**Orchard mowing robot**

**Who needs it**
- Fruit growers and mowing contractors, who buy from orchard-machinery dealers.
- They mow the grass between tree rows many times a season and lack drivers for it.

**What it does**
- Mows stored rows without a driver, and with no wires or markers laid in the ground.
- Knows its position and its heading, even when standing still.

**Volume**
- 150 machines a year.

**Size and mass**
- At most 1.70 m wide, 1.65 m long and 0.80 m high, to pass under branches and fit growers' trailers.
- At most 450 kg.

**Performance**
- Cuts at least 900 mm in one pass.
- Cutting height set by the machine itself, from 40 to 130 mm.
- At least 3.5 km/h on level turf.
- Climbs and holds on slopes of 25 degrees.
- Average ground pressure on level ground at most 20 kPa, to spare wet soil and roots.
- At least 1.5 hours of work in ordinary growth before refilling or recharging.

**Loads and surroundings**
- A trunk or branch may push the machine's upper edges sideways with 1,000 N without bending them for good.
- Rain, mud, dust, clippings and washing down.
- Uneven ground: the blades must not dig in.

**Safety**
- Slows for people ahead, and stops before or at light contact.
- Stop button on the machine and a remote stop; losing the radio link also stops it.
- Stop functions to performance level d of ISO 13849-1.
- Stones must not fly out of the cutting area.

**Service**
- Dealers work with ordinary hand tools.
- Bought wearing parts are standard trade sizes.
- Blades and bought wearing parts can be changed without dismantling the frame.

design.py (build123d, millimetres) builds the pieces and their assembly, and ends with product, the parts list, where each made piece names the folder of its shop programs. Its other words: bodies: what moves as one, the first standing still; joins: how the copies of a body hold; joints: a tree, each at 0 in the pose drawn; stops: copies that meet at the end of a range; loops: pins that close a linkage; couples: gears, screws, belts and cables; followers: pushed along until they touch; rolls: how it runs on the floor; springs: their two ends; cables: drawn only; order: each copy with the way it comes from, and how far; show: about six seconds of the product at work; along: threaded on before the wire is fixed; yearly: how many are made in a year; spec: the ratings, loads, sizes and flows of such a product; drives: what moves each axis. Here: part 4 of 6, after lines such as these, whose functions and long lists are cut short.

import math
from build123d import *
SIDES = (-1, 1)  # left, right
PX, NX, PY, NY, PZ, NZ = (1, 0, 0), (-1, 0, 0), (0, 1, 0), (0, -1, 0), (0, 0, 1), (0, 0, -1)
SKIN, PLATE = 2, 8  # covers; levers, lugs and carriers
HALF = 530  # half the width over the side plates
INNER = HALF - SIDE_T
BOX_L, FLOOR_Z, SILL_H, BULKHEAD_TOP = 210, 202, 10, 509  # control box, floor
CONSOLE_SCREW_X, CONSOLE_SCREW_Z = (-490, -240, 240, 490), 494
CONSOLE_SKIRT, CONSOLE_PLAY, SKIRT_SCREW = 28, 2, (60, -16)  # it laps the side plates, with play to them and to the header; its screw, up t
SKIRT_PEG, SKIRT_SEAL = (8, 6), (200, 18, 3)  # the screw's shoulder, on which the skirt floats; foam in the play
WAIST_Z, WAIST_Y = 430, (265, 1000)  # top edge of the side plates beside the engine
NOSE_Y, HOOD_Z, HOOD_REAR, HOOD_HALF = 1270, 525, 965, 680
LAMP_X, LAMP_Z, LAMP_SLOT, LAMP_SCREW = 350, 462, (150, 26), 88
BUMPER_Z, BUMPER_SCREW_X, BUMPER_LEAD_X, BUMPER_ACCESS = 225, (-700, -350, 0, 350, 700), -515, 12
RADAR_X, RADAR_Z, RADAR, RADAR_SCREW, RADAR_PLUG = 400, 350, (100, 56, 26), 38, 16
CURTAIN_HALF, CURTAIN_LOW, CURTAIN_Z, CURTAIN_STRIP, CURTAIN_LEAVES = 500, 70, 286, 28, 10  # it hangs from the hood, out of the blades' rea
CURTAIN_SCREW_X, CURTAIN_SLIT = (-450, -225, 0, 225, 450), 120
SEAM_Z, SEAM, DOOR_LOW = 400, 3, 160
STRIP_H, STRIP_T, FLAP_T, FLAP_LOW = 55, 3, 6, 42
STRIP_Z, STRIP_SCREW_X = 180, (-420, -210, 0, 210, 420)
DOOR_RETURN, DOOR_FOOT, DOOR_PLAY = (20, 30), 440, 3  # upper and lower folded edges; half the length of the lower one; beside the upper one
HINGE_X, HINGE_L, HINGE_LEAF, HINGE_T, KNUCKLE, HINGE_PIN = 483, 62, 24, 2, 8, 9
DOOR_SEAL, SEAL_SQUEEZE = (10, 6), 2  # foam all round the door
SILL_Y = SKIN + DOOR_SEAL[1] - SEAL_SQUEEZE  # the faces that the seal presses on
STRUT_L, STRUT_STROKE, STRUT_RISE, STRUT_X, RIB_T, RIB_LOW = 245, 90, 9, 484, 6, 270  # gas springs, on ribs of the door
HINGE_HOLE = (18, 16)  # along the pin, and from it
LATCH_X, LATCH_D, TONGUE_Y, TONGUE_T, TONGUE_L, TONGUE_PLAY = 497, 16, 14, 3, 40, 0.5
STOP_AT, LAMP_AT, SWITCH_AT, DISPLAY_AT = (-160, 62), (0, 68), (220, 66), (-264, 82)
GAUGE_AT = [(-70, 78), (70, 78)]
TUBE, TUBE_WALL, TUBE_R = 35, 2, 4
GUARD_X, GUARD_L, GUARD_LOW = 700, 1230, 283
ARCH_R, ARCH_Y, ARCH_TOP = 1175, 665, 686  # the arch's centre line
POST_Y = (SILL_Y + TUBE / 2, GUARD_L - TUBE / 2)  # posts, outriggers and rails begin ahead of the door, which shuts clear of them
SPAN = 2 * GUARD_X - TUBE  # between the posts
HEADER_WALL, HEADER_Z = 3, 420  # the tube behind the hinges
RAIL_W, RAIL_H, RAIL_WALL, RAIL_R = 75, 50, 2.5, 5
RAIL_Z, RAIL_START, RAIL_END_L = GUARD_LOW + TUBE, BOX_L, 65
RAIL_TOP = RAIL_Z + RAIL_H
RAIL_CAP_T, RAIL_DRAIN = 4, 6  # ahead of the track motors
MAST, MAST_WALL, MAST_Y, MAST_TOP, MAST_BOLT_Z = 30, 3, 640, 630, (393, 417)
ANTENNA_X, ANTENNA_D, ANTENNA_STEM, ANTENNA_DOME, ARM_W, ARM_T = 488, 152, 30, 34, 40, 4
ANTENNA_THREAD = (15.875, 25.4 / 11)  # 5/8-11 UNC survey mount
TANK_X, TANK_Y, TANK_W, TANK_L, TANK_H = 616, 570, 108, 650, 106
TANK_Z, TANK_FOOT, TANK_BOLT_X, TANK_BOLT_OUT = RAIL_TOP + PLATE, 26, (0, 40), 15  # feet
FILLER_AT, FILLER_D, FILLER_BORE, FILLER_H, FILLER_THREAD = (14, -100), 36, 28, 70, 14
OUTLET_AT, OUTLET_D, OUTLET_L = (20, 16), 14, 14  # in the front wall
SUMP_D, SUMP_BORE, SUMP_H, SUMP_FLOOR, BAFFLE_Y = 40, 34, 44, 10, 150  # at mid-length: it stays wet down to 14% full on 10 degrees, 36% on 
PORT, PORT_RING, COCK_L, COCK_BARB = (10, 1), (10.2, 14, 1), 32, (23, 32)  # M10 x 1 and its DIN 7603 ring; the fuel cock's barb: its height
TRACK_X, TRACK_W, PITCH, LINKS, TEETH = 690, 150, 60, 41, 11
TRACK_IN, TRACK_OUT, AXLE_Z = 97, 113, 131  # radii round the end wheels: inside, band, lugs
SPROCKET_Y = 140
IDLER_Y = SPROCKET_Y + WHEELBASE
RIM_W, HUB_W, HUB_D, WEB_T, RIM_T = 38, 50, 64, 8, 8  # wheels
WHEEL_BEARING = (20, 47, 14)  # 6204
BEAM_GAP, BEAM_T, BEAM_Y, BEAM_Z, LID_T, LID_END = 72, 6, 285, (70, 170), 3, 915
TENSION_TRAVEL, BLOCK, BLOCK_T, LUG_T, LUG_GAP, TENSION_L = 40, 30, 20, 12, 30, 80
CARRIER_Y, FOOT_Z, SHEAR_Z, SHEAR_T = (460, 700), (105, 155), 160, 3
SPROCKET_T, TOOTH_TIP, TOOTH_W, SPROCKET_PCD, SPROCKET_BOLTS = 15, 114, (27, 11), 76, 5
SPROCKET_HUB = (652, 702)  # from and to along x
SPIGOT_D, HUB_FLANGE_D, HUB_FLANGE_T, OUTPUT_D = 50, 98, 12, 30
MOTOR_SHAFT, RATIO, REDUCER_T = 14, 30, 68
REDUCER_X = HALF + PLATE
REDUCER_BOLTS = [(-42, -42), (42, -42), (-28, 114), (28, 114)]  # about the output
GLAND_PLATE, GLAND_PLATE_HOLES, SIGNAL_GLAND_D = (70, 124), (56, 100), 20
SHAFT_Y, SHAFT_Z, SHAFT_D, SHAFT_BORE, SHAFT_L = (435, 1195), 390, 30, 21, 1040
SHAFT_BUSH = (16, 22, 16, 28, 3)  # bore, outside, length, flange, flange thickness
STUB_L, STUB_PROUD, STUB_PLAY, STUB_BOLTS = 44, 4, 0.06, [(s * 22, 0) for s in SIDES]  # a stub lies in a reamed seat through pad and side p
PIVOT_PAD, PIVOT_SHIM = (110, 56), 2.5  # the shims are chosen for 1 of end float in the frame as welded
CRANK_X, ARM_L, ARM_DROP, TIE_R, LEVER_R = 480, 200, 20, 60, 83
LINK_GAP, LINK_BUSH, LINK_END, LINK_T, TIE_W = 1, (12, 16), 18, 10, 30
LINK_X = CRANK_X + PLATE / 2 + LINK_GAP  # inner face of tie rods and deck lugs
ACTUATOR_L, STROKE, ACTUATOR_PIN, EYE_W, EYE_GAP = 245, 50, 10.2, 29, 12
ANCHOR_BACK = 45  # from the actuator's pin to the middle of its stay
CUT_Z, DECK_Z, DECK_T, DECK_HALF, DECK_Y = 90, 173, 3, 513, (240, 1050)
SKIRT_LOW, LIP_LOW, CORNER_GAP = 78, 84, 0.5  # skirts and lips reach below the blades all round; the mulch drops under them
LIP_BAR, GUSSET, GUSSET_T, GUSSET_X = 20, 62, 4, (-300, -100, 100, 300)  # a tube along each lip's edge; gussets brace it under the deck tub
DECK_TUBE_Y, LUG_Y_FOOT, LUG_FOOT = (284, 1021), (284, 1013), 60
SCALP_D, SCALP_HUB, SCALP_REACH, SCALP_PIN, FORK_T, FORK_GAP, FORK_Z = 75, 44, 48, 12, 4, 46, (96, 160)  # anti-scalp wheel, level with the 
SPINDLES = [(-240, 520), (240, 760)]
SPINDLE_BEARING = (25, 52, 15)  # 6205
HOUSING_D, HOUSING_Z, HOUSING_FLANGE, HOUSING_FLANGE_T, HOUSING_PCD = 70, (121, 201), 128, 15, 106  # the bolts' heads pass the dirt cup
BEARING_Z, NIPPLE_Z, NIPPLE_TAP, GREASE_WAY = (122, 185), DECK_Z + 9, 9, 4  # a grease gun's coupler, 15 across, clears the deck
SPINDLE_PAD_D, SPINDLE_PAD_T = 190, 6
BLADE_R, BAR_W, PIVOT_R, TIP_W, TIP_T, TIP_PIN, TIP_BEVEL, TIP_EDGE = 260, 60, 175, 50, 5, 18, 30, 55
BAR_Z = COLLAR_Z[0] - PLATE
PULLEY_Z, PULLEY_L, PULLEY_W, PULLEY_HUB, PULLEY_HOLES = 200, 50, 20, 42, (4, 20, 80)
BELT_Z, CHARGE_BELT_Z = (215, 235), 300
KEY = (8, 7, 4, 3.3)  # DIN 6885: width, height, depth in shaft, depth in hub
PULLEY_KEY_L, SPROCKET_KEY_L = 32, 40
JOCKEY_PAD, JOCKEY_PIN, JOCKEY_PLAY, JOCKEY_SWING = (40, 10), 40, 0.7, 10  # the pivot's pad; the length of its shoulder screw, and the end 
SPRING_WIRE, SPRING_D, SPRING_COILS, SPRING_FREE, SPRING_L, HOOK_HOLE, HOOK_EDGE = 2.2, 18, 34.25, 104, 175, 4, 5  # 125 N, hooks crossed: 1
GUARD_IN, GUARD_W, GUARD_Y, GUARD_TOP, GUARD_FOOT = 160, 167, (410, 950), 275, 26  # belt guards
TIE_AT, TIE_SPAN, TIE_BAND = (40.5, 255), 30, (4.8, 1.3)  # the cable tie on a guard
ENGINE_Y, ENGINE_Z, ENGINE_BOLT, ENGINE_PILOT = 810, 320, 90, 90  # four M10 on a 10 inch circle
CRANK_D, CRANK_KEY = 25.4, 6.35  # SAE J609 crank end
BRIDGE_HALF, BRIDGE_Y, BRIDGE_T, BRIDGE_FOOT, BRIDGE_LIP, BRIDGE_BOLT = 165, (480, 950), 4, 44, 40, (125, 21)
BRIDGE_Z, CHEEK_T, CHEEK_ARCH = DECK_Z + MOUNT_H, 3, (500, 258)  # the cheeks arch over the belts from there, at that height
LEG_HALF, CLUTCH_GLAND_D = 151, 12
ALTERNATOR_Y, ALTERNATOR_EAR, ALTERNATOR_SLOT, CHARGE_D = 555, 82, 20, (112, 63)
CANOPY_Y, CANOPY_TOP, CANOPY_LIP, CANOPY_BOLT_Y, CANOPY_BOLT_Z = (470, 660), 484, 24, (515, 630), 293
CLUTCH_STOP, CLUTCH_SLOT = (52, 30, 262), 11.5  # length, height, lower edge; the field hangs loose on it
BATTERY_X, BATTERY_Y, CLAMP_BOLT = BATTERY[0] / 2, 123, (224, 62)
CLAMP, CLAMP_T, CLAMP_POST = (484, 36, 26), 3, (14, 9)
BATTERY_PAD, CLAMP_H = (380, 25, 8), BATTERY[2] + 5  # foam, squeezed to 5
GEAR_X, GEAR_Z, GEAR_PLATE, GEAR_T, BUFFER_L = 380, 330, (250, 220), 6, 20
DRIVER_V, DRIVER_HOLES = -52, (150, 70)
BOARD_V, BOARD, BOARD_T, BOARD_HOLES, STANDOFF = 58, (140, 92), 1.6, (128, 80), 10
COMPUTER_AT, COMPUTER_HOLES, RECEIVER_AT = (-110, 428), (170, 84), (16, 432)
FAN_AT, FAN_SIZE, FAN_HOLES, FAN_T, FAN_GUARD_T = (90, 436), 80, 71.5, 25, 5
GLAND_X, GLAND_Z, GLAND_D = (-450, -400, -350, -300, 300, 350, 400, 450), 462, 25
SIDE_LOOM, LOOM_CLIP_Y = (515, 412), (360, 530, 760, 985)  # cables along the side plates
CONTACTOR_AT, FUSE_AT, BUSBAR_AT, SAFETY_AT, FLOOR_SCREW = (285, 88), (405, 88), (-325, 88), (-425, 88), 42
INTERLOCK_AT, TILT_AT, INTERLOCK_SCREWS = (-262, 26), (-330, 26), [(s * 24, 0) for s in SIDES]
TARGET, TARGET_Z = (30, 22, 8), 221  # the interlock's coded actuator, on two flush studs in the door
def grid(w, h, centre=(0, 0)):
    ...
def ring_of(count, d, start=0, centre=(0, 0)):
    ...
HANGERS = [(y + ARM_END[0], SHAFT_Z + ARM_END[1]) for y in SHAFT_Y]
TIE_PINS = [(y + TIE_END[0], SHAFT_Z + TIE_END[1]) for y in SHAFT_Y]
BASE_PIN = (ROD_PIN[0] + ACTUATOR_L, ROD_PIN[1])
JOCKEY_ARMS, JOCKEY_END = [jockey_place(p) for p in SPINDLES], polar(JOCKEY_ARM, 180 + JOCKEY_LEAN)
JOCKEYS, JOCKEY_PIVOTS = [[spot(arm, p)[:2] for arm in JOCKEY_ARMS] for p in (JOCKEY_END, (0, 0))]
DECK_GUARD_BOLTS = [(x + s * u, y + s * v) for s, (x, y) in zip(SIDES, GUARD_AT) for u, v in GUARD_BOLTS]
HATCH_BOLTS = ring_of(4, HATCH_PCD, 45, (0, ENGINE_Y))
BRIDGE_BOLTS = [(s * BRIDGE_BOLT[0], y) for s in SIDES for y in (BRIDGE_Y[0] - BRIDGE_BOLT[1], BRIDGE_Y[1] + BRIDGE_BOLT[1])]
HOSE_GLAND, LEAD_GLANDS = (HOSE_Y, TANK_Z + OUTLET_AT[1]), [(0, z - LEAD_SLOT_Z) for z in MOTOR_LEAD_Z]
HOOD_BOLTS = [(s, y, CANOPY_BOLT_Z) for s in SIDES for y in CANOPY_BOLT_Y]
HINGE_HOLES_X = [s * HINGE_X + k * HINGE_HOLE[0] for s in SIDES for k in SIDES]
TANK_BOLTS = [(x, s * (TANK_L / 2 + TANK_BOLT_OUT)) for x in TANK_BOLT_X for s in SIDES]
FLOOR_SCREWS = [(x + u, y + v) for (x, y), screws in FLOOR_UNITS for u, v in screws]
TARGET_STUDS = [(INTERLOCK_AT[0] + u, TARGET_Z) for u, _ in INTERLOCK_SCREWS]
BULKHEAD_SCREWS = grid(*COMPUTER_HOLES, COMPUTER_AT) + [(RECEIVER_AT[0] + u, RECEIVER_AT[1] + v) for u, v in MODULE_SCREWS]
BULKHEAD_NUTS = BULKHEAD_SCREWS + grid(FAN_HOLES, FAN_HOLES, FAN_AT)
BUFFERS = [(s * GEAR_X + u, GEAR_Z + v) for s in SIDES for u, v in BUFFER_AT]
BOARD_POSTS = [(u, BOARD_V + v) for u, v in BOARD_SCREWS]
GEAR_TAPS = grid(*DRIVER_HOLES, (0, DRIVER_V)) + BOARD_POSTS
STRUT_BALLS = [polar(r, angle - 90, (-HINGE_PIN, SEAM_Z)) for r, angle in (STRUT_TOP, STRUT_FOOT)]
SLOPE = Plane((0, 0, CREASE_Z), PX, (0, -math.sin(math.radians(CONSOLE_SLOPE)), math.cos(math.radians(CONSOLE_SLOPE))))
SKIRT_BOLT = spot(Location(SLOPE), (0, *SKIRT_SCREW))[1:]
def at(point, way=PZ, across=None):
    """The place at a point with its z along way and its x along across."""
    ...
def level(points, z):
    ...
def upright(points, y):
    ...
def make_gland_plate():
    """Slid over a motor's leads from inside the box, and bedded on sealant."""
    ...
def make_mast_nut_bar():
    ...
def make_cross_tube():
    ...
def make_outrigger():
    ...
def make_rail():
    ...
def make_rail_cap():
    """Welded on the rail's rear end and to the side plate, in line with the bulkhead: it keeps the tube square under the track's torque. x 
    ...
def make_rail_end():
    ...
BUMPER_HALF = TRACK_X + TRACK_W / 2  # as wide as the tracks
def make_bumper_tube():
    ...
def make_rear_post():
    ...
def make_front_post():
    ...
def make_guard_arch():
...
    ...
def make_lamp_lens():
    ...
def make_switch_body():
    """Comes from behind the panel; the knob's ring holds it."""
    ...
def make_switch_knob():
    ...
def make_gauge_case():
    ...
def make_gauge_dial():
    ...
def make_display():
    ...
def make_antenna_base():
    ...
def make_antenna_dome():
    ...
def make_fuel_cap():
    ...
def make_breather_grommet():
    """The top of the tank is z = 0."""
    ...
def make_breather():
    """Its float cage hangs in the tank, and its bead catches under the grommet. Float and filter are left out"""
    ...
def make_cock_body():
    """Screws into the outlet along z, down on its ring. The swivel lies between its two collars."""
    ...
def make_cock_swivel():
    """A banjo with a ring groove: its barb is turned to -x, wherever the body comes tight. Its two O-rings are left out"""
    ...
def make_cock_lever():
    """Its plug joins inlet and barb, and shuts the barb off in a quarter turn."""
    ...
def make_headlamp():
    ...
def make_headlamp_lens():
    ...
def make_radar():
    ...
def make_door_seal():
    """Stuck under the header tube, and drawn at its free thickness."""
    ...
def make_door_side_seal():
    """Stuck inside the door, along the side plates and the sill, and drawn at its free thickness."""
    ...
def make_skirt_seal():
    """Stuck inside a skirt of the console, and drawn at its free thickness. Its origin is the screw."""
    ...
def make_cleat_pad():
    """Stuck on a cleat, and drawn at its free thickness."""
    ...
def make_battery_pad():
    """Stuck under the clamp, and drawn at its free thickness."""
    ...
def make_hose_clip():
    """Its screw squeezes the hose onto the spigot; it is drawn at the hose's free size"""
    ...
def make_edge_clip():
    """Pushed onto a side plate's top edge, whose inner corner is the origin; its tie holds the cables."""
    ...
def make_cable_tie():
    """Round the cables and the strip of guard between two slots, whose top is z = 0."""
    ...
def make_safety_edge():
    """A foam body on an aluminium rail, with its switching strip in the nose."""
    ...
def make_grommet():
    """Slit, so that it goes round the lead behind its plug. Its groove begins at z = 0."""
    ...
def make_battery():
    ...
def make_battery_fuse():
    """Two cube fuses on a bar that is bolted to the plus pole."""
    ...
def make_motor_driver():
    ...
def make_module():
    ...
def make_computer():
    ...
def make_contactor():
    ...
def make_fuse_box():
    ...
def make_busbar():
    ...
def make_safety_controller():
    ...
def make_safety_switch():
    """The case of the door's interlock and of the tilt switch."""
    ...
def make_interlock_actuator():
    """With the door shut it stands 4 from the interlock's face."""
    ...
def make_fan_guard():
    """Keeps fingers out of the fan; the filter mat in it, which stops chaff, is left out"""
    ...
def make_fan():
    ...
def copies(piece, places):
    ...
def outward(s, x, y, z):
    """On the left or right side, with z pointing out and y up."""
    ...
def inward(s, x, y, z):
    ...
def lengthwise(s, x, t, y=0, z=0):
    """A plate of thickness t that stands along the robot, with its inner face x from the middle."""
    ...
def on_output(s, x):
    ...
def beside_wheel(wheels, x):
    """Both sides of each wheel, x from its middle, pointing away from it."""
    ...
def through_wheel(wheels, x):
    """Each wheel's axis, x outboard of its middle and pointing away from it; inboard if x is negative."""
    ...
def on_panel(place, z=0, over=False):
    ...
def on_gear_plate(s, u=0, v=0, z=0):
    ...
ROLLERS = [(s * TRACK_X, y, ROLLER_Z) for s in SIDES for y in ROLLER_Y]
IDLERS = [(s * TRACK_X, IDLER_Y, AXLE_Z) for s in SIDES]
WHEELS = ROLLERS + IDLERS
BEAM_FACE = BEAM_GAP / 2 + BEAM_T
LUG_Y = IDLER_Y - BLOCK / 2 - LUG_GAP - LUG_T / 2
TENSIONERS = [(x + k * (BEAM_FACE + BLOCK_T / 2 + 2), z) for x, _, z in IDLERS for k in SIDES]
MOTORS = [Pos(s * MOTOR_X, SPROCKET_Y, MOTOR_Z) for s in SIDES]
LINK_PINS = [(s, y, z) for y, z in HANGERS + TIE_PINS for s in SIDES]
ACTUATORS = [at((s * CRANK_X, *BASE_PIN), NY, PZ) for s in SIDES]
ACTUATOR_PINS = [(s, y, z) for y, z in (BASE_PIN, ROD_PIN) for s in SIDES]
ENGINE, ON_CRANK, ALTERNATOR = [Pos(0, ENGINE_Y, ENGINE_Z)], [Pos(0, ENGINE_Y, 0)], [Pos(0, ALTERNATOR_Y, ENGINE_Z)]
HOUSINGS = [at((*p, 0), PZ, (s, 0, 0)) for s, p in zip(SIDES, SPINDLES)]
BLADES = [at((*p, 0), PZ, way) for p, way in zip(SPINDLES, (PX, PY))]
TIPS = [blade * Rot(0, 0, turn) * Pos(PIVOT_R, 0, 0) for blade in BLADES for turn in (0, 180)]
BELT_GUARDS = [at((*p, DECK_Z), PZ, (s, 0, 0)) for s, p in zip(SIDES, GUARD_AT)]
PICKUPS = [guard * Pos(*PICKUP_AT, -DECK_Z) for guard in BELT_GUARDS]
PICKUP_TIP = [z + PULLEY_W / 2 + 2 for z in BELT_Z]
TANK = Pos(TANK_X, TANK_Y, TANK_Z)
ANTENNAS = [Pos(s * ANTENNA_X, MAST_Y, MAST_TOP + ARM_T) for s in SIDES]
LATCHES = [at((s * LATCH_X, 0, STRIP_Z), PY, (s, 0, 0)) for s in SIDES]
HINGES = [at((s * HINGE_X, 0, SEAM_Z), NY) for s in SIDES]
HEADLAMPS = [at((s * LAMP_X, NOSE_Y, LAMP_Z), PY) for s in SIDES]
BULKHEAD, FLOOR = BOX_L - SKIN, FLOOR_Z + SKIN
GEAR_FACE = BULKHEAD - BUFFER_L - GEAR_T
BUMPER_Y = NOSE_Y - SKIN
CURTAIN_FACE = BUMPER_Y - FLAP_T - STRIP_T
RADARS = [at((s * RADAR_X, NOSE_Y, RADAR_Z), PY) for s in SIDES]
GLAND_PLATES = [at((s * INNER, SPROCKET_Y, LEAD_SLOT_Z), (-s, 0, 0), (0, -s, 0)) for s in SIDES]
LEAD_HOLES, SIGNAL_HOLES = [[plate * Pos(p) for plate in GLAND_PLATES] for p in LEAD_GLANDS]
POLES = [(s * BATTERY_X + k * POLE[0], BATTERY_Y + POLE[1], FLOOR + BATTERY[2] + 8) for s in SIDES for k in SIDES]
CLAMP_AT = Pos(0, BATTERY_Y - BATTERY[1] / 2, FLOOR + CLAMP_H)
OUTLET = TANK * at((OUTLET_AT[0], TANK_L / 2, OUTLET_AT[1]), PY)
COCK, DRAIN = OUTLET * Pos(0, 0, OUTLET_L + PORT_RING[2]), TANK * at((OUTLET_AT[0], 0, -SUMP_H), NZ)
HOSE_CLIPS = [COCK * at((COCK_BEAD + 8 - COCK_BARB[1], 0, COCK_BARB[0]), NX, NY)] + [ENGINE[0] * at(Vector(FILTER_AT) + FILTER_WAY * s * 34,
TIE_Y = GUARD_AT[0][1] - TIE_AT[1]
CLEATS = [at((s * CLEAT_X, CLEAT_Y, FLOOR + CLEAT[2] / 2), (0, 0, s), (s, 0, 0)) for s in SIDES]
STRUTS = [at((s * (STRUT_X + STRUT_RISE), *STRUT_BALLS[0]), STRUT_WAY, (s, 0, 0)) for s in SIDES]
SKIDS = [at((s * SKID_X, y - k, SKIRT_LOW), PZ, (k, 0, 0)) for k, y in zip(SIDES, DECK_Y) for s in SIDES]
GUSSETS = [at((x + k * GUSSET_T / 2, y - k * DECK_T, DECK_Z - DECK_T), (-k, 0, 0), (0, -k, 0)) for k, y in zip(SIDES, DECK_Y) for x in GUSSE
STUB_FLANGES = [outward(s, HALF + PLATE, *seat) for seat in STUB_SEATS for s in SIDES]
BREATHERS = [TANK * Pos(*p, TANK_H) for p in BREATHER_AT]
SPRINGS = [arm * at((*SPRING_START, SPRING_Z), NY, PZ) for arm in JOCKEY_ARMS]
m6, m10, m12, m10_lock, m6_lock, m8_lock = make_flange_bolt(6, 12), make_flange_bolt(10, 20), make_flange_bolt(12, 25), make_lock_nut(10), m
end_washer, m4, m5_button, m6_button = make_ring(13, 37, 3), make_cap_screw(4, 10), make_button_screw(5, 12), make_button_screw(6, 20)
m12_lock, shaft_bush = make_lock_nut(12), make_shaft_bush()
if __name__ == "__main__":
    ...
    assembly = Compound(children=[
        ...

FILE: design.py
        *copies(make_cross_tube(), [at((-SPAN / 2, POST_Y[1], z + TUBE / 2), PX) for z in (GUARD_LOW, HOOD_Z)]),  # Cross tube
        *copies(make_outrigger(), [outward(s, HALF, POST_Y[0], GUARD_LOW + TUBE / 2) for s in SIDES]),  # Outrigger
        *copies(make_rail(), [at((s * (HALF + RAIL_W / 2), RAIL_START, RAIL_Z + RAIL_H / 2), PY) for s in SIDES]),  # Rail
        *copies(make_rail_cap(), [at((s * HALF, RAIL_START + (s - 1) * RAIL_CAP_T / 2, RAIL_Z), (0, -s, 0), (s, 0, 0)) for s in SIDES]),  # Rail cap
        *copies(make_rail_end(), [at((s * (HALF + RAIL_W / 2), SILL_Y, RAIL_Z + RAIL_H / 2), PY) for s in SIDES]),  # Rail end
        *copies(make_rear_post(), [at((s * GUARD_X, POST_Y[0], GUARD_LOW), PZ, PY) for s in SIDES]),  # Rear post
        *copies(make_front_post(), [at((s * GUARD_X, POST_Y[1], GUARD_LOW), PZ, NY) for s in SIDES]),  # Front post
        *copies(make_guard_arch(), [at((s * GUARD_X, ARCH_Y, ARCH_TOP), PX) for s in SIDES]),  # Guard arch
        Pos() * make_front_hood(),  # Front hood-1
        at((-BUMPER_HALF, BUMPER_Y + TUBE / 2, BUMPER_Z), PX) * make_bumper_tube(),  # Bumper tube-1
        *copies(make_reducer_pad(), [outward(s, HALF, SPROCKET_Y, AXLE_Z) for s in SIDES]),  # Reducer pad
        *copies(make_pivot_pad(), [outward(s, HALF, y, SHAFT_Z) for y in SHAFT_Y for s in SIDES]),  # Pivot pad
        *copies(make_track_carrier(), [at((s * HALF, y + s * PLATE / 2, 0), (0, -s, 0), (s, 0, 0)) for s in SIDES for y in CARRIER_Y]),  # Track carrier
        *copies(make_carrier_web(), [Pos(s * (HALF + TRACK_X - BEAM_FACE) / 2, sum(CARRIER_Y) / 2, SHEAR_Z) for s in SIDES]),  # Carrier web
        *copies(make_beam_plate(), [lengthwise(s, x, BEAM_T) for x in (TRACK_X - BEAM_FACE, TRACK_X + BEAM_GAP / 2) for s in SIDES]),  # Beam plate
        *copies(make_beam_lid(), [Pos(s * TRACK_X, (BEAM_Y + LID_END) / 2, BEAM_Z[1]) for s in SIDES]),  # Beam lid
        *copies(make_tension_lug(), [at((x + k * BEAM_FACE, LUG_Y, z), (k, 0, 0), PZ) for x, _, z in IDLERS for k in SIDES]),  # Tension lug
        *copies(make_actuator_stay(), [outward(s, CRANK_X + PLATE / 2, BASE_PIN[0] + ANCHOR_BACK, BASE_PIN[1]) for s in SIDES]),  # Actuator stay
        *copies(make_actuator_tab(), [lengthwise(s, CRANK_X - PLATE / 2, PLATE, *BASE_PIN) for s in SIDES]),  # Actuator tab
        *copies(make_tank_bearer(), [Pos(TANK_X, TANK_Y + s * (TANK_L / 2 + TANK_BOLT_OUT), RAIL_TOP) for s in SIDES]),  # Tank bearer

        *copies(make_reducer_case(), [outward(s, REDUCER_X, SPROCKET_Y, AXLE_Z) for s in SIDES]),  # Reducer case
        *copies(make_reducer_output(), [on_output(s, REDUCER_X) for s in SIDES]),  # Reducer output shaft
        *copies(make_reducer_input(), MOTORS),  # Reducer pinion
        *copies(make_flange_bolt(10, 30), [inward(s, INNER, SPROCKET_Y + u, AXLE_Z + v) for s in SIDES for u, v in REDUCER_BOLTS]),  # Reducer bolt, thread lock
        *copies(make_motor_stator(), MOTORS),  # Track motor stator
        *copies(make_motor_rotor(), MOTORS),  # Track motor rotor
        *copies(make_motor_brake(), MOTORS),  # Track motor brake
        *copies(make_motor_encoder(), MOTORS),  # Track motor encoder
        *copies(make_motor_cap(), MOTORS),  # Track motor cap
        *copies(make_motor_lid(), MOTORS),  # Track motor lid
        *copies(make_cap_screw(6, 20), [motor * Pos(*p, 10) for motor in MOTORS for p in MOTOR_SCREWS]),  # Motor screw, thread lock
        *copies(make_gland_plate(), GLAND_PLATES),  # Gland plate
        *copies(make_cap_screw(4, 8), [plate * Pos(*p, SKIN) for plate in GLAND_PLATES for p in grid(*GLAND_PLATE_HOLES)]),  # Gland plate screw, thread lock
        *copies(make_key(SPROCKET_KEY_L), [on_output(s, REDUCER_X) * at((OUTPUT_D / 2 - KEY[2], 0, OUTPUT_KEY_Z), PX, PZ) for s in SIDES]),  # Sprocket key
        *copies(make_sprocket_hub(), [on_output(s, SPROCKET_HUB[0]) for s in SIDES]),  # Sprocket hub
        *copies(make_sprocket(), [on_output(s, TRACK_X - SPROCKET_T / 2) for s in SIDES]),  # Sprocket
        *copies(make_flange_bolt(8, 25), [on_output(s, TRACK_X + SPROCKET_T / 2) * Pos(p) for s in SIDES for p in ring_of(SPROCKET_BOLTS, SPROCKET_PCD)]),  # Sprocket bolt, thread lock
        *copies(end_washer, [on_output(s, SPROCKET_HUB[1]) for s in SIDES]),  # Hub washer
        *copies(m12, [on_output(s, SPROCKET_HUB[1] + 3) for s in SIDES]),  # Hub bolt, thread lock
        *copies(make_track_roller(), [at(p, PX) for p in ROLLERS]),  # Track roller
        *copies(make_idler_wheel(), [at(p, PX) for p in IDLERS]),  # Idler wheel
        *copies(make_bearing_outer(WHEEL_BEARING), beside_wheel(WHEELS, HUB_W / 2 - WHEEL_BEARING[2])),  # Wheel bearing outer ring
        *copies(make_bearing_inner(WHEEL_BEARING), beside_wheel(WHEELS, HUB_W / 2 - WHEEL_BEARING[2])),  # Wheel bearing inner ring
        *copies(make_wheel_spacer(), [at(p, PX) for p in WHEELS]),  # Wheel spacer
        *copies(make_wheel_axle(), [at((x - AXLE_L / 2, y, z), PX) for x, y, z in WHEELS]),  # Wheel axle
        *copies(make_grass_shield(), beside_wheel(WHEELS, HUB_W / 2)),  # Grass shield
        *copies(make_flange_bolt(12, 110), through_wheel(ROLLERS, BEAM_FACE)),  # Roller bolt
        *copies(make_tension_block(), beside_wheel(IDLERS, BEAM_FACE)),  # Tension block
        *copies(make_flange_bolt(12, 150), through_wheel(IDLERS, BEAM_FACE + BLOCK_T)),  # Idler bolt
        *copies(m12_lock, through_wheel(ROLLERS, -BEAM_FACE) + through_wheel(IDLERS, -BEAM_FACE - BLOCK_T)),  # Axle nut
        *copies(make_hex_bolt(10, TENSION_L, HEX_AF[10], 6.4), [at(p, NY) for p in upright(TENSIONERS, IDLER_Y - BLOCK / 2 - TENSION_L)]),  # Tension screw
        *copies(make_nut(10, NUT_H[10]), [at(p, NY) for p in upright(TENSIONERS, LUG_Y - LUG_T / 2)]),  # Tension lock nut
        *copies(make_track(), [at((s * TRACK_X, SPROCKET_Y, AXLE_Z), PX) for s in SIDES]),  # Rubber track

        *copies(make_lift_shaft(), [at((-SHAFT_L / 2, y, SHAFT_Z), PX) for y in SHAFT_Y]),  # Lift shaft
        *copies(make_rear_bell_crank(), [lengthwise(s, CRANK_X - PLATE / 2, PLATE, SHAFT_Y[0], SHAFT_Z) for s in SIDES]),  # Rear bell crank
        *copies(make_front_bell_crank(), [lengthwise(s, CRANK_X - PLATE / 2, PLATE, SHAFT_Y[1], SHAFT_Z) for s in SIDES]),  # Front bell crank
        *copies(shaft_bush, [outward(s, SHAFT_L / 2, y, SHAFT_Z) for y in SHAFT_Y for s in SIDES]),  # Shaft bush
        *copies(make_pivot_stub(), [p * at((0, 0, PLATE + STUB_PROUD), NZ) for p in STUB_FLANGES]),  # Pivot stub
        *copies(make_stub_flange(), STUB_FLANGES),  # Stub flange
        *copies(make_ring(SHAFT_BUSH[0] + 0.2, SHAFT_BUSH[3], PIVOT_SHIM), [inward(s, INNER, y, SHAFT_Z) for y in SHAFT_Y for s in SIDES]),  # Pivot shim
        *copies(make_flange_bolt(8, 20), [p * Pos(*bolt, PLATE) for p in STUB_FLANGES for bolt in STUB_BOLTS]),  # Pivot bolt, thread lock
        *copies(make_ring(*LINK_BUSH, PLATE), [outward(s, CRANK_X - PLATE / 2, y, z) for s, y, z in LINK_PINS]),  # Link bush
        *copies(make_shoulder_screw(LINK_BUSH[0], PLATE + 2 * LINK_GAP, 10, 16, 18, 8), [inward(s, LINK_X, y, z) for s, y, z in LINK_PINS]),  # Link screw
        *copies(make_nut(10, 5), [outward(s, LINK_X + LINK_T, y, z) for s, y, z in LINK_PINS]),  # Link lock nut
        *copies(make_tie_rod(), [lengthwise(s, LINK_X, LINK_T, *TIE_PINS[0]) for s in SIDES]),  # Tie rod
        *copies(make_actuator_housing(), ACTUATORS),  # Lift actuator housing
        *copies(make_actuator_motor(), ACTUATORS),  # Lift actuator motor
        *copies(make_actuator_rod(), ACTUATORS),  # Lift actuator rod
        *copies(make_shoulder_screw(10, EYE_W + 1, 8, 13, 16, 7), [inward(s, CRANK_X + (EYE_W + 1) / 2, y, z) for s, y, z in ACTUATOR_PINS]),  # Actuator screw
        *copies(m8_lock, [outward(s, CRANK_X + (EYE_W + 1) / 2, y, z) for s, y, z in ACTUATOR_PINS]),  # Actuator nut

        Pos() * make_deck_pan(),  # Deck pan-1
        *copies(make_spindle_pad(), [Pos(*p, DECK_Z - DECK_T - SPINDLE_PAD_T) for p in SPINDLES]),  # Spindle pad
        *copies(make_deck_tube(), [at((-LINK_X, y, DECK_Z + TUBE / 2), PX) for y in DECK_TUBE_Y]),  # Deck tube
        *copies(make_rear_deck_lug(), [lengthwise(s, LINK_X, LINK_T, *HANGERS[0]) for s in SIDES]),  # Rear deck lug
        *copies(make_front_deck_lug(), [lengthwise(s, LINK_X, LINK_T, *HANGERS[1]) for s in SIDES]),  # Front deck lug
        *copies(make_deck_skid(), SKIDS),  # Deck skid
        at((-LIP_BAR_X[1], DECK_Y[0] - LIP_BAR / 2, LIP_LOW + LIP_BAR / 2), PX) * make_rear_lip_bar(),  # Rear lip bar-1
        *copies(make_front_lip_bar(), [outward(s, LIP_BAR_X[0], DECK_Y[1] + LIP_BAR / 2, LIP_LOW + LIP_BAR / 2) for s in SIDES]),  # Front lip bar
        *copies(make_lip_gusset(), GUSSETS),  # Lip gusset
        Pos() * make_scalp_fork(),  # Scalp fork-1
        at((0, *SCALP_AT), PX) * make_scalp_wheel(),  # Scalp wheel-1
        at((-FORK_GAP / 2, *SCALP_AT), PX) * make_shoulder_screw(SCALP_PIN, FORK_GAP + FORK_T, 10, 16, 18, 8),  # Scalp screw-1
        at((-FORK_GAP / 2 - FORK_T, *SCALP_AT), NX) * m10_lock,  # Scalp nut-1
        *copies(make_spindle_housing(), HOUSINGS),  # Spindle housing
        *copies(m10, [at((*p, DECK_Z - DECK_T - SPINDLE_PAD_T), NZ) for c in SPINDLES for p in ring_of(4, HOUSING_PCD, 45, c)]),  # Housing bolt, thread lock
        *copies(make_grease_nipple(), [p * at((HOUSING_FLANGE / 2, 0, NIPPLE_Z), PX, PZ) for p in HOUSINGS]),  # Grease nipple
        *copies(make_spindle_bearing(True), [p * Pos(0, 0, z) for p in BLADES for z in BEARING_Z]),  # Spindle bearing outer ring
        *copies(make_spindle_bearing(False), [p * Pos(0, 0, z) for p in BLADES for z in BEARING_Z]),  # Spindle bearing inner ring
        *copies(make_spindle_shaft(), BLADES),  # Spindle shaft
        *copies(make_dirt_cup(), BLADES),  # Dirt cup
        *copies(make_cup_spacer(), BLADES),  # Cup spacer
        *copies(make_bearing_spacer(), BLADES),  # Bearing spacer
        *copies(make_key(PULLEY_KEY_L), [p * at((SPINDLE_BEARING[0] / 2 - KEY[2], 0, PULLEY_KEY_Z), PX, PZ) for p in BLADES]),  # Pulley key
        *copies(make_spindle_pulley(), [BLADES[0] * Pos(0, 0, PULLEY_Z), BLADES[1] * at((0, 0, PULLEY_Z + PULLEY_L), NZ)]),  # Spindle pulley
        *copies(end_washer, [p * Pos(0, 0, PULLEY_Z + PULLEY_L) for p in BLADES]),  # Pulley washer
        *copies(m12, [p * Pos(0, 0, PULLEY_Z + PULLEY_L + 3) for p in BLADES]),  # Pulley bolt, thread lock
        *copies(make_blade_bar(), [p * Pos(0, 0, BAR_Z) for p in BLADES]),  # Blade bar
        *copies(end_washer, [p * at((0, 0, BAR_Z), NZ) for p in BLADES]),  # Blade washer
        *copies(m12, [p * at((0, 0, BAR_Z - 3), NZ) for p in BLADES]),  # Blade bolt, thread lock
        *copies(make_blade_tip(), [p * Pos(0, 0, CUT_Z) for p in TIPS]),  # Blade tip
        *copies(make_shoulder_screw(TIP_PIN, BAR_Z - CUT_Z + 0.1, 12, 25, 32, 8), [p * at((0, 0, BAR_Z), NZ) for p in TIPS]),  # Tip bolt
        *copies(m12_lock, [p * Pos(0, 0, BAR_Z + PLATE) for p in TIPS]),  # Tip nut
        *copies(make_jockey_pad(), [Pos(*p, DECK_Z) for p in JOCKEY_PIVOTS]),  # Jockey pad
        *copies(make_jockey_hub(), [arm * Pos(0, 0, JOCKEY_HUB_Z) for arm in JOCKEY_ARMS]),  # Jockey hub
        *copies(make_jockey_arm(), [arm * Pos(0, 0, JOCKEY_HUB_Z) for arm in JOCKEY_ARMS]),  # Jockey arm
        *copies(shaft_bush, [at((*p, JOCKEY_HUB_Z + z), way) for p in JOCKEY_PIVOTS for z, way in ((0, NZ), (JOCKEY_HUB_L, PZ))]),  # Jockey bush
        *copies(make_shoulder_screw(SHAFT_BUSH[0], JOCKEY_PIN, 12, 18, 24, 11), [Pos(*p, DECK_Z + JOCKEY_PAD[1]) for p in JOCKEY_PIVOTS]),  # Jockey pivot screw, thread lock
        *copies(make_spring_lug(), [p * at((0, -BRIDGE_T / 2, SPRING_L), PY, PZ) for p in SPRINGS]),  # Spring lug
        *copies(make_jockey_spring(), SPRINGS),  # Jockey spring
        *copies(make_jockey_post(), [Pos(p) for p in JOCKEYS]),  # Jockey post
        *copies(make_jockey_roller(), [Pos(p) for p in JOCKEYS]),  # Jockey roller
        *copies(m10, [at((*p, JOCKEY_HUB_Z), NZ) for p in JOCKEYS]),  # Jockey bolt, thread lock
        Pos(0, 0, BELT_Z[0]) * make_blade_belt(0),  # Left blade belt-1
        Pos(0, 0, BELT_Z[1]) * make_blade_belt(1),  # Right blade belt-1
        *copies(make_belt_guard(), BELT_GUARDS),  # Belt guard
        *copies(m6, [Pos(*p, DECK_Z + SKIN) for p in DECK_GUARD_BOLTS]),  # Guard bolt, thread lock
        *copies(make_clinch_nut(6), [at((*p, DECK_Z - DECK_T), NZ) for p in DECK_GUARD_BOLTS] + [Pos(*p, DECK_Z) for p in HATCH_BOLTS]),  # Deck clinch nut
        Pos(0, ENGINE_Y, DECK_Z - 2 * DECK_T) * make_inspection_plate(),  # Inspection plate-1
        *copies(m6, [at((*p, DECK_Z - 2 * DECK_T), NZ) for p in HATCH_BOLTS]),  # Inspection bolt, thread lock
        *copies(make_pickup(), [p * Pos(0, 0, z) for p, z in zip(PICKUPS, PICKUP_TIP)]),  # Stall sensor
        *copies(make_nut(12, 6), [p * Pos(0, 0, z) for z in (GUARD_TOP, GUARD_TOP - SKIN - 6) for p in PICKUPS]),  # Sensor nut
        Pos() * make_engine_bridge(),  # Engine bridge-1
        *copies(make_bridge_cheek(), [lengthwise(s, LEG_HALF, CHEEK_T) for s in SIDES]),  # Bridge cheek
        *copies(make_clinch_nut(6), [inward(s, BRIDGE_HALF - BRIDGE_T, y, z) for s, y, z in HOOD_BOLTS]),  # Bridge clinch nut
        outward(-1, BRIDGE_HALF, ENGINE_Y, CANOPY_BOLT_Z) * make_gland(CLUTCH_GLAND_D),  # Clutch gland-1
        inward(-1, BRIDGE_HALF - BRIDGE_T, ENGINE_Y, CANOPY_BOLT_Z) * make_nut(CLUTCH_GLAND_D, 5, 17),  # Clutch gland nut-1
        at((PLATE / 2, BRIDGE_Y[1] - BRIDGE_T, CLUTCH_STOP[2]), NX, NY) * make_clutch_stop(),  # Clutch stop-1
        *copies(make_engine_mount(), [Pos(*p, DECK_Z) for p in BRIDGE_BOLTS]),  # Engine mount
        *copies(m10_lock, [Pos(*p, BRIDGE_Z + BRIDGE_T) for p in BRIDGE_BOLTS] + [at((*p, DECK_Z - DECK_T), NZ) for p in BRIDGE_BOLTS]),  # Bridge nut
        *copies(make_engine_crankcase(), ENGINE),  # Engine crankcase
        *copies(make_engine_crankshaft(), ENGINE),  # Engine crankshaft
        *copies(make_engine_shroud(), ENGINE),  # Engine shroud
        *copies(make_engine_grille(), ENGINE),  # Engine grille
        *copies(make_engine_starter(), ENGINE),  # Engine starter
        *copies(make_engine_dipstick(), ENGINE),  # Engine dipstick
        *copies(make_engine_servo(), ENGINE),  # Engine throttle servo
        *copies(make_engine_filter(), ENGINE),  # Engine fuel filter
        *copies(make_engine_muffler(), ENGINE),  # Engine muffler
        *copies(make_engine_heat_shield(), ENGINE),  # Engine heat shield
        *copies(m10, [at((x, ENGINE_Y + y, ENGINE_Z - BRIDGE_T), NZ) for x, y in ENGINE_BOLTS]),  # Engine bolt, thread lock
        ENGINE[0] * at(((CRANK_D - CRANK_KEY) / 2 - 0.3, 0, CRANK_KEY_Z), PX, PZ) * make_key(CRANK_KEY_L, CRANK_KEY, CRANK_KEY),  # Crank key-1
        Pos(0, ENGINE_Y, CLUTCH_Z[1]) * make_crank_pulley(),  # Crank pulley-1
        *copies(make_clutch_rotor(), ON_CRANK),  # Clutch pulley
        *copies(make_clutch_field(), ON_CRANK),  # Clutch field
        at((0, ENGINE_Y, CLUTCH_Z[0]), NZ) * make_hex_bolt(11.11, 57.15, 15.9, 7.1),  # Crank bolt, thread lock-1
        *copies(make_alternator_case(), ALTERNATOR),  # Alternator case
        *copies(make_alternator_rotor(), ALTERNATOR),  # Alternator pulley
        *copies(make_flange_bolt(8, 30), [Pos(s * ALTERNATOR_EAR, ALTERNATOR_Y, ENGINE_Z + 12) for s in SIDES]),  # Alternator bolt
        *copies(m8_lock, [at((s * ALTERNATOR_EAR, ALTERNATOR_Y, ENGINE_Z - BRIDGE_T), NZ) for s in SIDES]),  # Alternator nut
        Pos(0, 0, CHARGE_BELT_Z) * make_alternator_belt(),  # Alternator belt-1
        Pos() * make_alternator_hood(),  # Alternator hood-1
        *copies(m6, [outward(s, BRIDGE_HALF + SKIN, y, z) for s, y, z in HOOD_BOLTS]),  # Hood bolt, thread lock

        *copies(make_battery(), [Pos(s * BATTERY_X, BATTERY_Y, FLOOR) for s in SIDES]),  # Battery
        Pos(POLES[3]) * make_battery_fuse(),  # Battery fuse-1
        Pos(POLES[3]) * Pos(0, 0, 3) * m6,  # Fuse bolt-1
        *copies(make_cleat_pad(), CLEATS),  # Cleat pad
        CLAMP_AT * make_battery_clamp(),  # Battery clamp-1
        CLAMP_AT * Pos(0, 8, 0) * make_battery_pad(),  # Battery pad-1
        *copies(make_clamp_post(), [Pos(s * CLAMP_BOLT[0], CLAMP_BOLT[1], FLOOR) for s in SIDES]),  # Clamp post
        *copies(make_cap_screw(8, 190), [at((s * CLAMP_BOLT[0], CLAMP_BOLT[1], FLOOR_Z), NZ) for s in SIDES]),  # Clamp bolt
        *copies(m8_lock, [Pos(s * CLAMP_BOLT[0], CLAMP_BOLT[1], FLOOR + CLAMP_H + CLAMP_T) for s in SIDES]),  # Clamp nut
        *copies(make_driver_plate(), [on_gear_plate(s, z=-GEAR_T) for s in SIDES]),  # Driver plate
        *copies(make_buffer(), [at(p, PY) for p in upright(BUFFERS, BULKHEAD - BUFFER_L)]),  # Rubber mount
        *copies(m6_lock, [at(p, NY) for p in upright(BUFFERS, GEAR_FACE)]),  # Mount nut
        *copies(make_button_screw(6, 10), [at(p, PY) for p in upright(BUFFERS, BOX_L)]),  # Mount screw, thread lock
        *copies(make_motor_driver(), [on_gear_plate(s, 0, DRIVER_V) for s in SIDES]),  # Motor driver
        on_gear_plate(-1, BOARD_HOLES[0] / 2, BOARD_V) * make_module(),  # Lift controller-1
        on_gear_plate(-1, -BOARD_HOLES[0] / 2, BOARD_V) * make_module(),  # Supply converter-1
        *copies(m4, [on_gear_plate(-1, *p, 3) for p in GEAR_TAPS[:8]] + [on_gear_plate(1, *p, 3) for p in grid(*DRIVER_HOLES, (0, DRIVER_V))]),  # Driver screw, thread lock
        *copies(make_standoff(), [on_gear_plate(1, *p) for p in BOARD_POSTS]),  # Board standoff
        on_gear_plate(1, 0, BOARD_V, STANDOFF) * make_vehicle_board(),  # Vehicle board-1
        *copies(make_cap_screw(4, 8), [on_gear_plate(1, *p, STANDOFF + BOARD_T) for p in BOARD_POSTS]),  # Board screw, thread lock
        at((COMPUTER_AT[0], BULKHEAD, COMPUTER_AT[1]), NY) * make_computer(),  # Navigation computer-1
        at((RECEIVER_AT[0], BULKHEAD, RECEIVER_AT[1]), NY) * make_module(),  # Stop receiver-1

        *copies(m4, [at(p, NY) for p in upright(BULKHEAD_SCREWS, BULKHEAD - 3)]),  # Computer screw, thread lock
        Pos(*CONTACTOR_AT, FLOOR) * make_contactor(),  # Main contactor-1
        Pos(*FUSE_AT, FLOOR) * make_fuse_box(),  # Fuse box-1
        Pos(*BUSBAR_AT, FLOOR) * make_busbar(),  # Minus busbar-1
        Pos(*SAFETY_AT, FLOOR) * make_safety_controller(),  # Safety controller-1
        Pos(*INTERLOCK_AT, FLOOR) * make_safety_switch(),  # Door interlock-1
        Pos(*TILT_AT, FLOOR) * make_safety_switch(),  # Tilt switch-1
        *copies(m4, [Pos(*p, FLOOR + 3) for p in FLOOR_SCREWS]),  # Floor screw, thread lock
        *copies(make_clinch_nut(4), [at(p, NZ) for p in level(FLOOR_SCREWS, FLOOR_Z)] + [at(p, PY) for p in upright(BULKHEAD_NUTS, BOX_L)]),  # Tray clinch nut
        *copies(make_clinch_nut(6), [at((x, BULKHEAD, CONSOLE_SCREW_Z), NY) for x in CONSOLE_SCREW_X]),  # Console clinch nut
        at((FAN_AT[0], BULKHEAD, FAN_AT[1]), NY) * make_fan(),  # Box fan-1
        at((FAN_AT[0], BULKHEAD - FAN_T, FAN_AT[1]), NY) * make_fan_guard(),  # Fan guard-1
        *copies(make_cap_screw(4, 35), [at(p, NY) for p in upright(grid(FAN_HOLES, FAN_HOLES, FAN_AT), BULKHEAD - FAN_T - FAN_GUARD_T)]),  # Fan screw, thread lock
        *copies(make_gland(), [at((x, BOX_L, GLAND_Z), PY) for x in GLAND_X] + [p * Pos(0, 0, SKIN) for p in LEAD_HOLES] + [inward(1, INNER, *HOSE_GLAND)]),  # Cable gland
        *copies(make_nut(GLAND_D, 5, 32), [at((x, BULKHEAD, GLAND_Z), NY) for x in GLAND_X] + [p * Rot(180, 0, 0) for p in LEAD_HOLES] + [outward(s, HALF, *HOSE_GLAND) for s in SIDES[::-1]]),  # Gland nut
        *copies(make_gland(SIGNAL_GLAND_D), [p * Pos(0, 0, SKIN) for p in SIGNAL_HOLES]),  # Signal gland
        *copies(make_nut(SIGNAL_GLAND_D, 5, 26), [p * Rot(180, 0, 0) for p in SIGNAL_HOLES]),  # Signal gland nut
        inward(-1, INNER, *HOSE_GLAND) * make_blanking_plug(),  # Blanking plug-1

        Pos() * make_console(),  # Console-1
        *copies(m6, [at((x, BOX_L + SKIN, CONSOLE_SCREW_Z), PY) for x in CONSOLE_SCREW_X]),  # Console bolt, thread lock
        *copies(make_skirt_seal(), [at((s * (HALF + CONSOLE_PLAY), *SKIRT_BOLT), (s, 0, 0), tuple(SLOPE.y_dir)) for s in SIDES]),  # Skirt seal
        *copies(make_shoulder_screw(*SKIRT_PEG, 6, 9, 13, 4), [outward(s, HALF, *SKIRT_BOLT) for s in SIDES]),  # Skirt screw, thread lock
        on_panel(STOP_AT) * make_panel_body(29.5, 6, 16),  # Emergency stop body-1
        on_panel(STOP_AT) * make_stop_head(),  # Emergency stop head-1
        on_panel(STOP_AT) * make_stop_contacts(),  # Emergency stop contacts-1
        on_panel(LAMP_AT) * make_panel_body(27, 3, 42),  # Signal lamp body-1
        on_panel(LAMP_AT) * make_lamp_lens(),  # Signal lamp lens-1
        on_panel(DISPLAY_AT) * make_display(),  # Status display-1
        *copies(make_ring(22, 29, 6), [on_panel(p, -SKIN, True) for p in (STOP_AT, LAMP_AT, DISPLAY_AT)]),  # Panel nut
        on_panel(SWITCH_AT) * make_switch_body(),  # Main switch body-1
        on_panel(SWITCH_AT) * make_switch_knob(),  # Main switch knob-1
        *copies(make_gauge_case(), [on_panel(p) for p in GAUGE_AT]),  # Gauge case
        *copies(make_gauge_dial(), [on_panel(p) for p in GAUGE_AT]),  # Gauge dial
        *copies(make_ring(52, 60, 8), [on_panel(p, -SKIN, True) for p in GAUGE_AT]),  # Gauge nut
        Pos(0, DOOR_RETURN[0] - DOOR_SEAL[0], HEADER_Z - TUBE / 2) * make_door_seal(),  # Door seal-1
        Pos() * make_rear_door(),  # Rear door-1
        *copies(make_door_rib(), [lengthwise(s, STRUT_X - RIB_T, RIB_T) for s in SIDES]),  # Door rib
        Pos() * make_door_side_seal(),  # Door side seal-1
        *copies(make_clinch_stud(4, 12), [at(p, PY) for p in upright(TARGET_STUDS, 0)]),  # Door stud
        at((INTERLOCK_AT[0], SKIN, TARGET_Z), PY) * make_interlock_actuator(),  # Interlock actuator-1
        *copies(make_lock_nut(4), [at(p, PY) for p in upright(TARGET_STUDS, SKIN + 3)]),  # Stud nut
        *copies(make_strut_tube(), STRUTS),  # Gas spring tube
        *copies(make_strut_rod(), STRUTS),  # Gas spring rod
        *copies(make_strut_stud(), [outward(s, STRUT_X, *ball) for ball in STRUT_BALLS for s in SIDES]),  # Gas spring stud
        at((0, 0, 0), NY) * make_debris_flap(),  # Debris flap-1
        at((0, -FLAP_T, 0), NY) * make_flap_strip(),  # Flap strip-1
        *copies(m6_button, [at((x, LATCH_FACE, STRIP_Z), NY) for x in STRIP_SCREW_X]),  # Strip screw
        *copies(m6_lock, [at((x, SKIN, STRIP_Z), PY) for x in STRIP_SCREW_X]),  # Strip nut
        *copies(make_hinge_fixed_leaf(), HINGES),  # Hinge fixed leaf
        *copies(make_hinge_moving_leaf(), HINGES),  # Hinge moving leaf
        *copies(m5_button, [at((x, -HINGE_T, SEAM_Z - HINGE_HOLE[1]), NY) for x in HINGE_HOLES_X]),  # Hinge screw
        *copies(make_button_screw(5, 16), [at((x, -HINGE_T, SEAM_Z + HINGE_HOLE[1]), NY) for x in HINGE_HOLES_X]),  # Header screw, thread lock
        *copies(make_lock_nut(5), [at((x, SKIN, SEAM_Z - HINGE_HOLE[1]), PY) for x in HINGE_HOLES_X]),  # Hinge nut
        *copies(make_latch_housing(), LATCHES),  # Latch housing
        *copies(make_latch_spindle(), LATCHES),  # Latch spindle
        *copies(make_latch_tongue(), LATCHES),  # Latch tongue
        *copies(make_nut(LATCH_D, 4, 20), [p * Pos(0, 0, SKIN) for p in LATCHES]),  # Latch nut

        *copies(make_antenna_mast(), [at((s * (HALF + MAST / 2), MAST_Y, RAIL_TOP), PZ, (s, 0, 0)) for s in SIDES]),  # Antenna mast
        *copies(make_mast_nut_bar(), [at((s * (HALF + MAST_WALL), MAST_Y, RAIL_TOP), PZ, (s, 0, 0)) for s in SIDES]),  # Mast nut bar
        *copies(make_antenna_arm(), [at((s * ANTENNA_X, MAST_Y, MAST_TOP), PZ, (s, 0, 0)) for s in SIDES]),  # Antenna arm
        *copies(make_flange_bolt(6, 16), [inward(s, INNER, MAST_Y, z) for s in SIDES for z in MAST_BOLT_Z]),  # Mast bolt, thread lock
        *copies(make_antenna_base(), ANTENNAS),  # Antenna base
        *copies(make_antenna_dome(), ANTENNAS),  # Antenna dome
        *copies(make_hex_bolt(ANTENNA_THREAD[0], 19, 23.8, 10), [p * at((0, 0, -ARM_T), NZ) for p in ANTENNAS]),  # Antenna bolt, thread lock
        TANK * make_tank_trough(),  # Tank trough-1
        TANK * make_tank_top(),  # Tank top-1
        TANK * Pos(*FILLER_AT, TANK_H) * make_filler_neck(),  # Filler neck-1
        OUTLET * make_tank_outlet(),  # Tank outlet-1
        *copies(make_tank_baffle(), [TANK * at((0, s * BAFFLE_Y + SKIN / 2, 0), NY) for s in SIDES]),  # Tank baffle
        TANK * Pos(OUTLET_AT[0], 0, 0) * make_dip_pipe(),  # Dip pipe-1
        TANK * Pos(OUTLET_AT[0], 0, 0) * make_tank_sump(),  # Tank sump-1
        DRAIN * make_ring(*PORT_RING),  # Drain ring-1
        DRAIN * Pos(0, 0, PORT_RING[2]) * make_drain_plug(),  # Drain plug-1
        OUTLET * Pos(0, 0, OUTLET_L) * make_ring(*PORT_RING),  # Cock ring-1
        COCK * make_cock_body(),  # Fuel cock body-1
        COCK * make_cock_swivel(),  # Fuel cock swivel-1
        COCK * make_cock_lever(),  # Fuel cock lever-1
        TANK * Pos(*FILLER_AT, TANK_H + FILLER_H) * make_fuel_cap(),  # Fuel cap-1
        *copies(make_breather_grommet(), BREATHERS),  # Breather grommet
        *copies(make_breather(), BREATHERS),  # Tank breather
        *copies(m6, [TANK * Pos(*p, SKIN) for p in TANK_BOLTS]),  # Tank bolt, thread lock
        *copies(make_hose_clip(), HOSE_CLIPS),  # Hose clip
        *copies(make_edge_clip(), [at((s * INNER, y, WAIST_Z), PZ, (s, 0, 0)) for s in SIDES for y in LOOM_CLIP_Y]),  # Edge clip
        *copies(make_cable_tie(), [Pos(s * (GUARD_IN + TIE_AT[0]), TIE_Y, GUARD_TOP) for s in SIDES]),  # Cable tie
        *copies(make_headlamp(), HEADLAMPS),  # Headlamp
        *copies(make_headlamp_lens(), HEADLAMPS),  # Headlamp lens
        *copies(m5_button, [p * at((k * LAMP_SCREW, 0, -SKIN), NZ) for p in HEADLAMPS for k in SIDES]),  # Headlamp screw, thread lock
        *copies(make_radar(), RADARS),  # Radar sensor
        *copies(m5_button, [p * at((k * RADAR_SCREW, 0, -SKIN), NZ) for p in RADARS for k in SIDES]),  # Radar screw, thread lock
        at((0, BUMPER_Y + TUBE, BUMPER_Z), PY) * make_safety_edge(),  # Bumper safety edge-1
        *copies(make_cap_screw(6, 12), [at((x, BUMPER_Y + TUBE - TUBE_WALL, BUMPER_Z), NY) for x in BUMPER_SCREW_X]),  # Bumper screw, thread lock
        at((BUMPER_LEAD_X, BUMPER_Y, BUMPER_Z), PY) * make_grommet(),  # Lead grommet-1
        at((0, BUMPER_Y, 0), NY) * make_deck_curtain(),  # Deck curtain-1
        at((0, BUMPER_Y - FLAP_T, 0), NY) * make_curtain_strip(),  # Curtain strip-1
        *copies(m6_button, [at((x, NOSE_Y, CURTAIN_Z), PY) for x in CURTAIN_SCREW_X]),  # Curtain screw
        *copies(m6_lock, [at((x, CURTAIN_FACE, CURTAIN_Z), NY) for x in CURTAIN_SCREW_X]),  # Curtain nut
    ])


# ---------------------------------------------------------------- the product

RED, BLACK, ZINC = "#b01c30 paint", "black paint", "zinc steel"
S235, DC01 = "mild steel S235", "steel DC01"


def made(names, material, finish):
    return {name: {"folder": name.lower().replace(" ", "_"), "material": material, "finish": finish} for name in names}


def thread(male, d, z0, z1, pitch=None, x=0, y=0):
    return {"male": male, "d": d, "pitch": pitch or COARSE[d], "from": [x, y, z0], "to": [x, y, z1]}


def unit(name, finish, material, grams, *threads, **more):
    return {"bought": name, "finish": finish, "material": material, "grams": grams, **({"threads": list(threads)} if threads else {}), **more}


def standard(name, *pieces):
    return {piece: {"bought": name} for piece in pieces}


def flange_bolts(d, length, *pieces):
    grams = round({6: 4.8, 8: 9.2, 10: 15.3, 12: 23.6}[d] + 0.00617 * d * d * length, 1)
    return {piece: unit(f"hex flange bolt M{d} x {length}, class 8.8, zinc plated, DIN 6921", ZINC, "steel, class 8.8", grams, thread(True, d, -2 * COARSE[d] if length < 60 else 2 * d + 6 * (1 + (length > 125)) - length, -length)) for piece in pieces}


def n(name, *numbers):
    """Copies of a piece by their numbers."""
    return [f"{name}-{k}" for k in numbers]


def first(count, *names):
    return [copy for name in names for copy in n(name, *range(1, count + 1))]


def nth(k, *names):
    return [f"{name}-{k}" for name in names]


def run(name, k, count):
    """The k-th set of count copies."""
    return n(name, *range((k - 1) * count + 1, k * count + 1))


def put(what, way=PZ, travel=40):
    return {"put": what if isinstance(what, list) else [what], "from": list(way), "travel": travel}


def led(what, *moves):
    return {"put": what if isinstance(what, list) else [what], "path": [list(move) for move in moves]}


def start(what):
    return {"put": what if isinstance(what, list) else [what]}


def wound(what):
    return {"put": [what], "in_place": "wound"}


def group(name, steps, way=PZ, travel=100, path=None):
    return [{"group": name, "steps": steps}, {"put": ["@" + name], "path": path} if path else put("@" + name, way, travel)]


def hinge(name, on, moves, point, axis, **more):
    return {"name": name, "type": "hinge", "on": on, "moves": moves, "at": list(point), "axis": list(axis), **more}


def welds(*pairs):
    return [[a, b, "weld"] for a, others in pairs for b in others]


HANDS = [(1, -1, "left"), (2, 1, "right")]  # copy number, side, name
REDUCER = f"right-angle hypoid gearbox {RATIO}:1, 260 N m peak, output 30 on taper bearings, double-lip seal"
MOTOR = "brushless motor 24 V 1.5 kW 3000 rpm 4.8 N m, 3500 rpm at 28 V, with Hall sensors, encoder and spring-applied brake 6 N m with hand release"
ACTUATOR = "electric linear actuator 24 V, 4000 N, 4 mm/s, stroke 50, self-locking, limit switches and potentiometer"
PETROL = "petrol engine 608 cc, 12 kW at 3600 rpm, vertical shaft 25.4, 24 V starter with solenoid, magneto with stop lead, fuel shut-off solenoid (shut at rest), speed encoder, throttle servo, shielded muffler with spark arrester"
CLUTCH = "electromagnetic blade clutch-brake 24 V 2 A, 140 N m, bore 25.4, two-groove pulley A 125"
DYNAMO = "alternator 28 V 70 A with regulator and pulley A 63"
JOCKEY = "flat belt tensioner roller 110 x 44, on sealed ball bearings and a post M10"
STOP = "emergency stop button 22 mm, 40 mm low head, twist release, 2 NC"
SIGNAL = "illuminated push button 22 mm, LED, 24 V, red, 1 NO (fault lamp and reset)"
SWITCH = "battery main switch 24 V 300 A, 500 A for a minute, 22 mm hole"
GAUGE = "panel gauge 52 mm, 24 V, IP67 (voltmeter; hour meter)"
HINGE = "surface hinge with raised pin, 62 x 48 x 2, opens past 200 degrees, stainless"
LATCH = "quarter-turn latch M16 with detent, tongue 40, slotted head"
ANTENNA = "combination antenna: multi-band GNSS, 4G and 868 MHz in one dome, 152 mm, 5/8-11 mount, two TNC"
STRUT = f"gas spring 6/15, stroke {STRUT_STROKE}, length {STRUT_L}, 200 N, ball sockets"
FUEL_COCK = "fuel cock M10 x 1, quarter turn, swivel barb 8, FKM seals"
SPINDLE_BALLS = "deep groove ball bearing 6205 RS C3, 25 x 52 x 15"
HEADLAMP = "LED work lamp 24 V 18 W, IP67"
ENGINE_PARTS = ["Engine crankcase", "Engine shroud", "Engine grille", "Engine starter", "Engine dipstick", "Engine throttle servo", "Engine fuel filter", "Engine muffler", "Engine heat shield"]
MOTOR_PARTS = ["Track motor stator", "Track motor rotor", "Track motor brake", "Track motor encoder", "Track motor cap", "Track motor lid"]

pieces = {
    **made(["Side plate", "Header tube", "Cross tube", "Outrigger", "Rail", "Rail cap", "Rail end", "Rear post", "Front post", "Guard arch", "Bumper tube", "Reducer pad", "Track carrier", "Beam plate", "Beam lid",
            "Pivot pad", "Hinge nut bar", "Tension lug", "Battery cleat", "Actuator stay", "Actuator tab", "Tank bearer", "Carrier web", "Hinge pad", "Strut lug", "Door rib", "Floor beam"], S235, RED),
    **made(["Box tray", "Vent cowl", "Front hood", "Console", "Rear door", "Alternator hood"], DC01, RED),
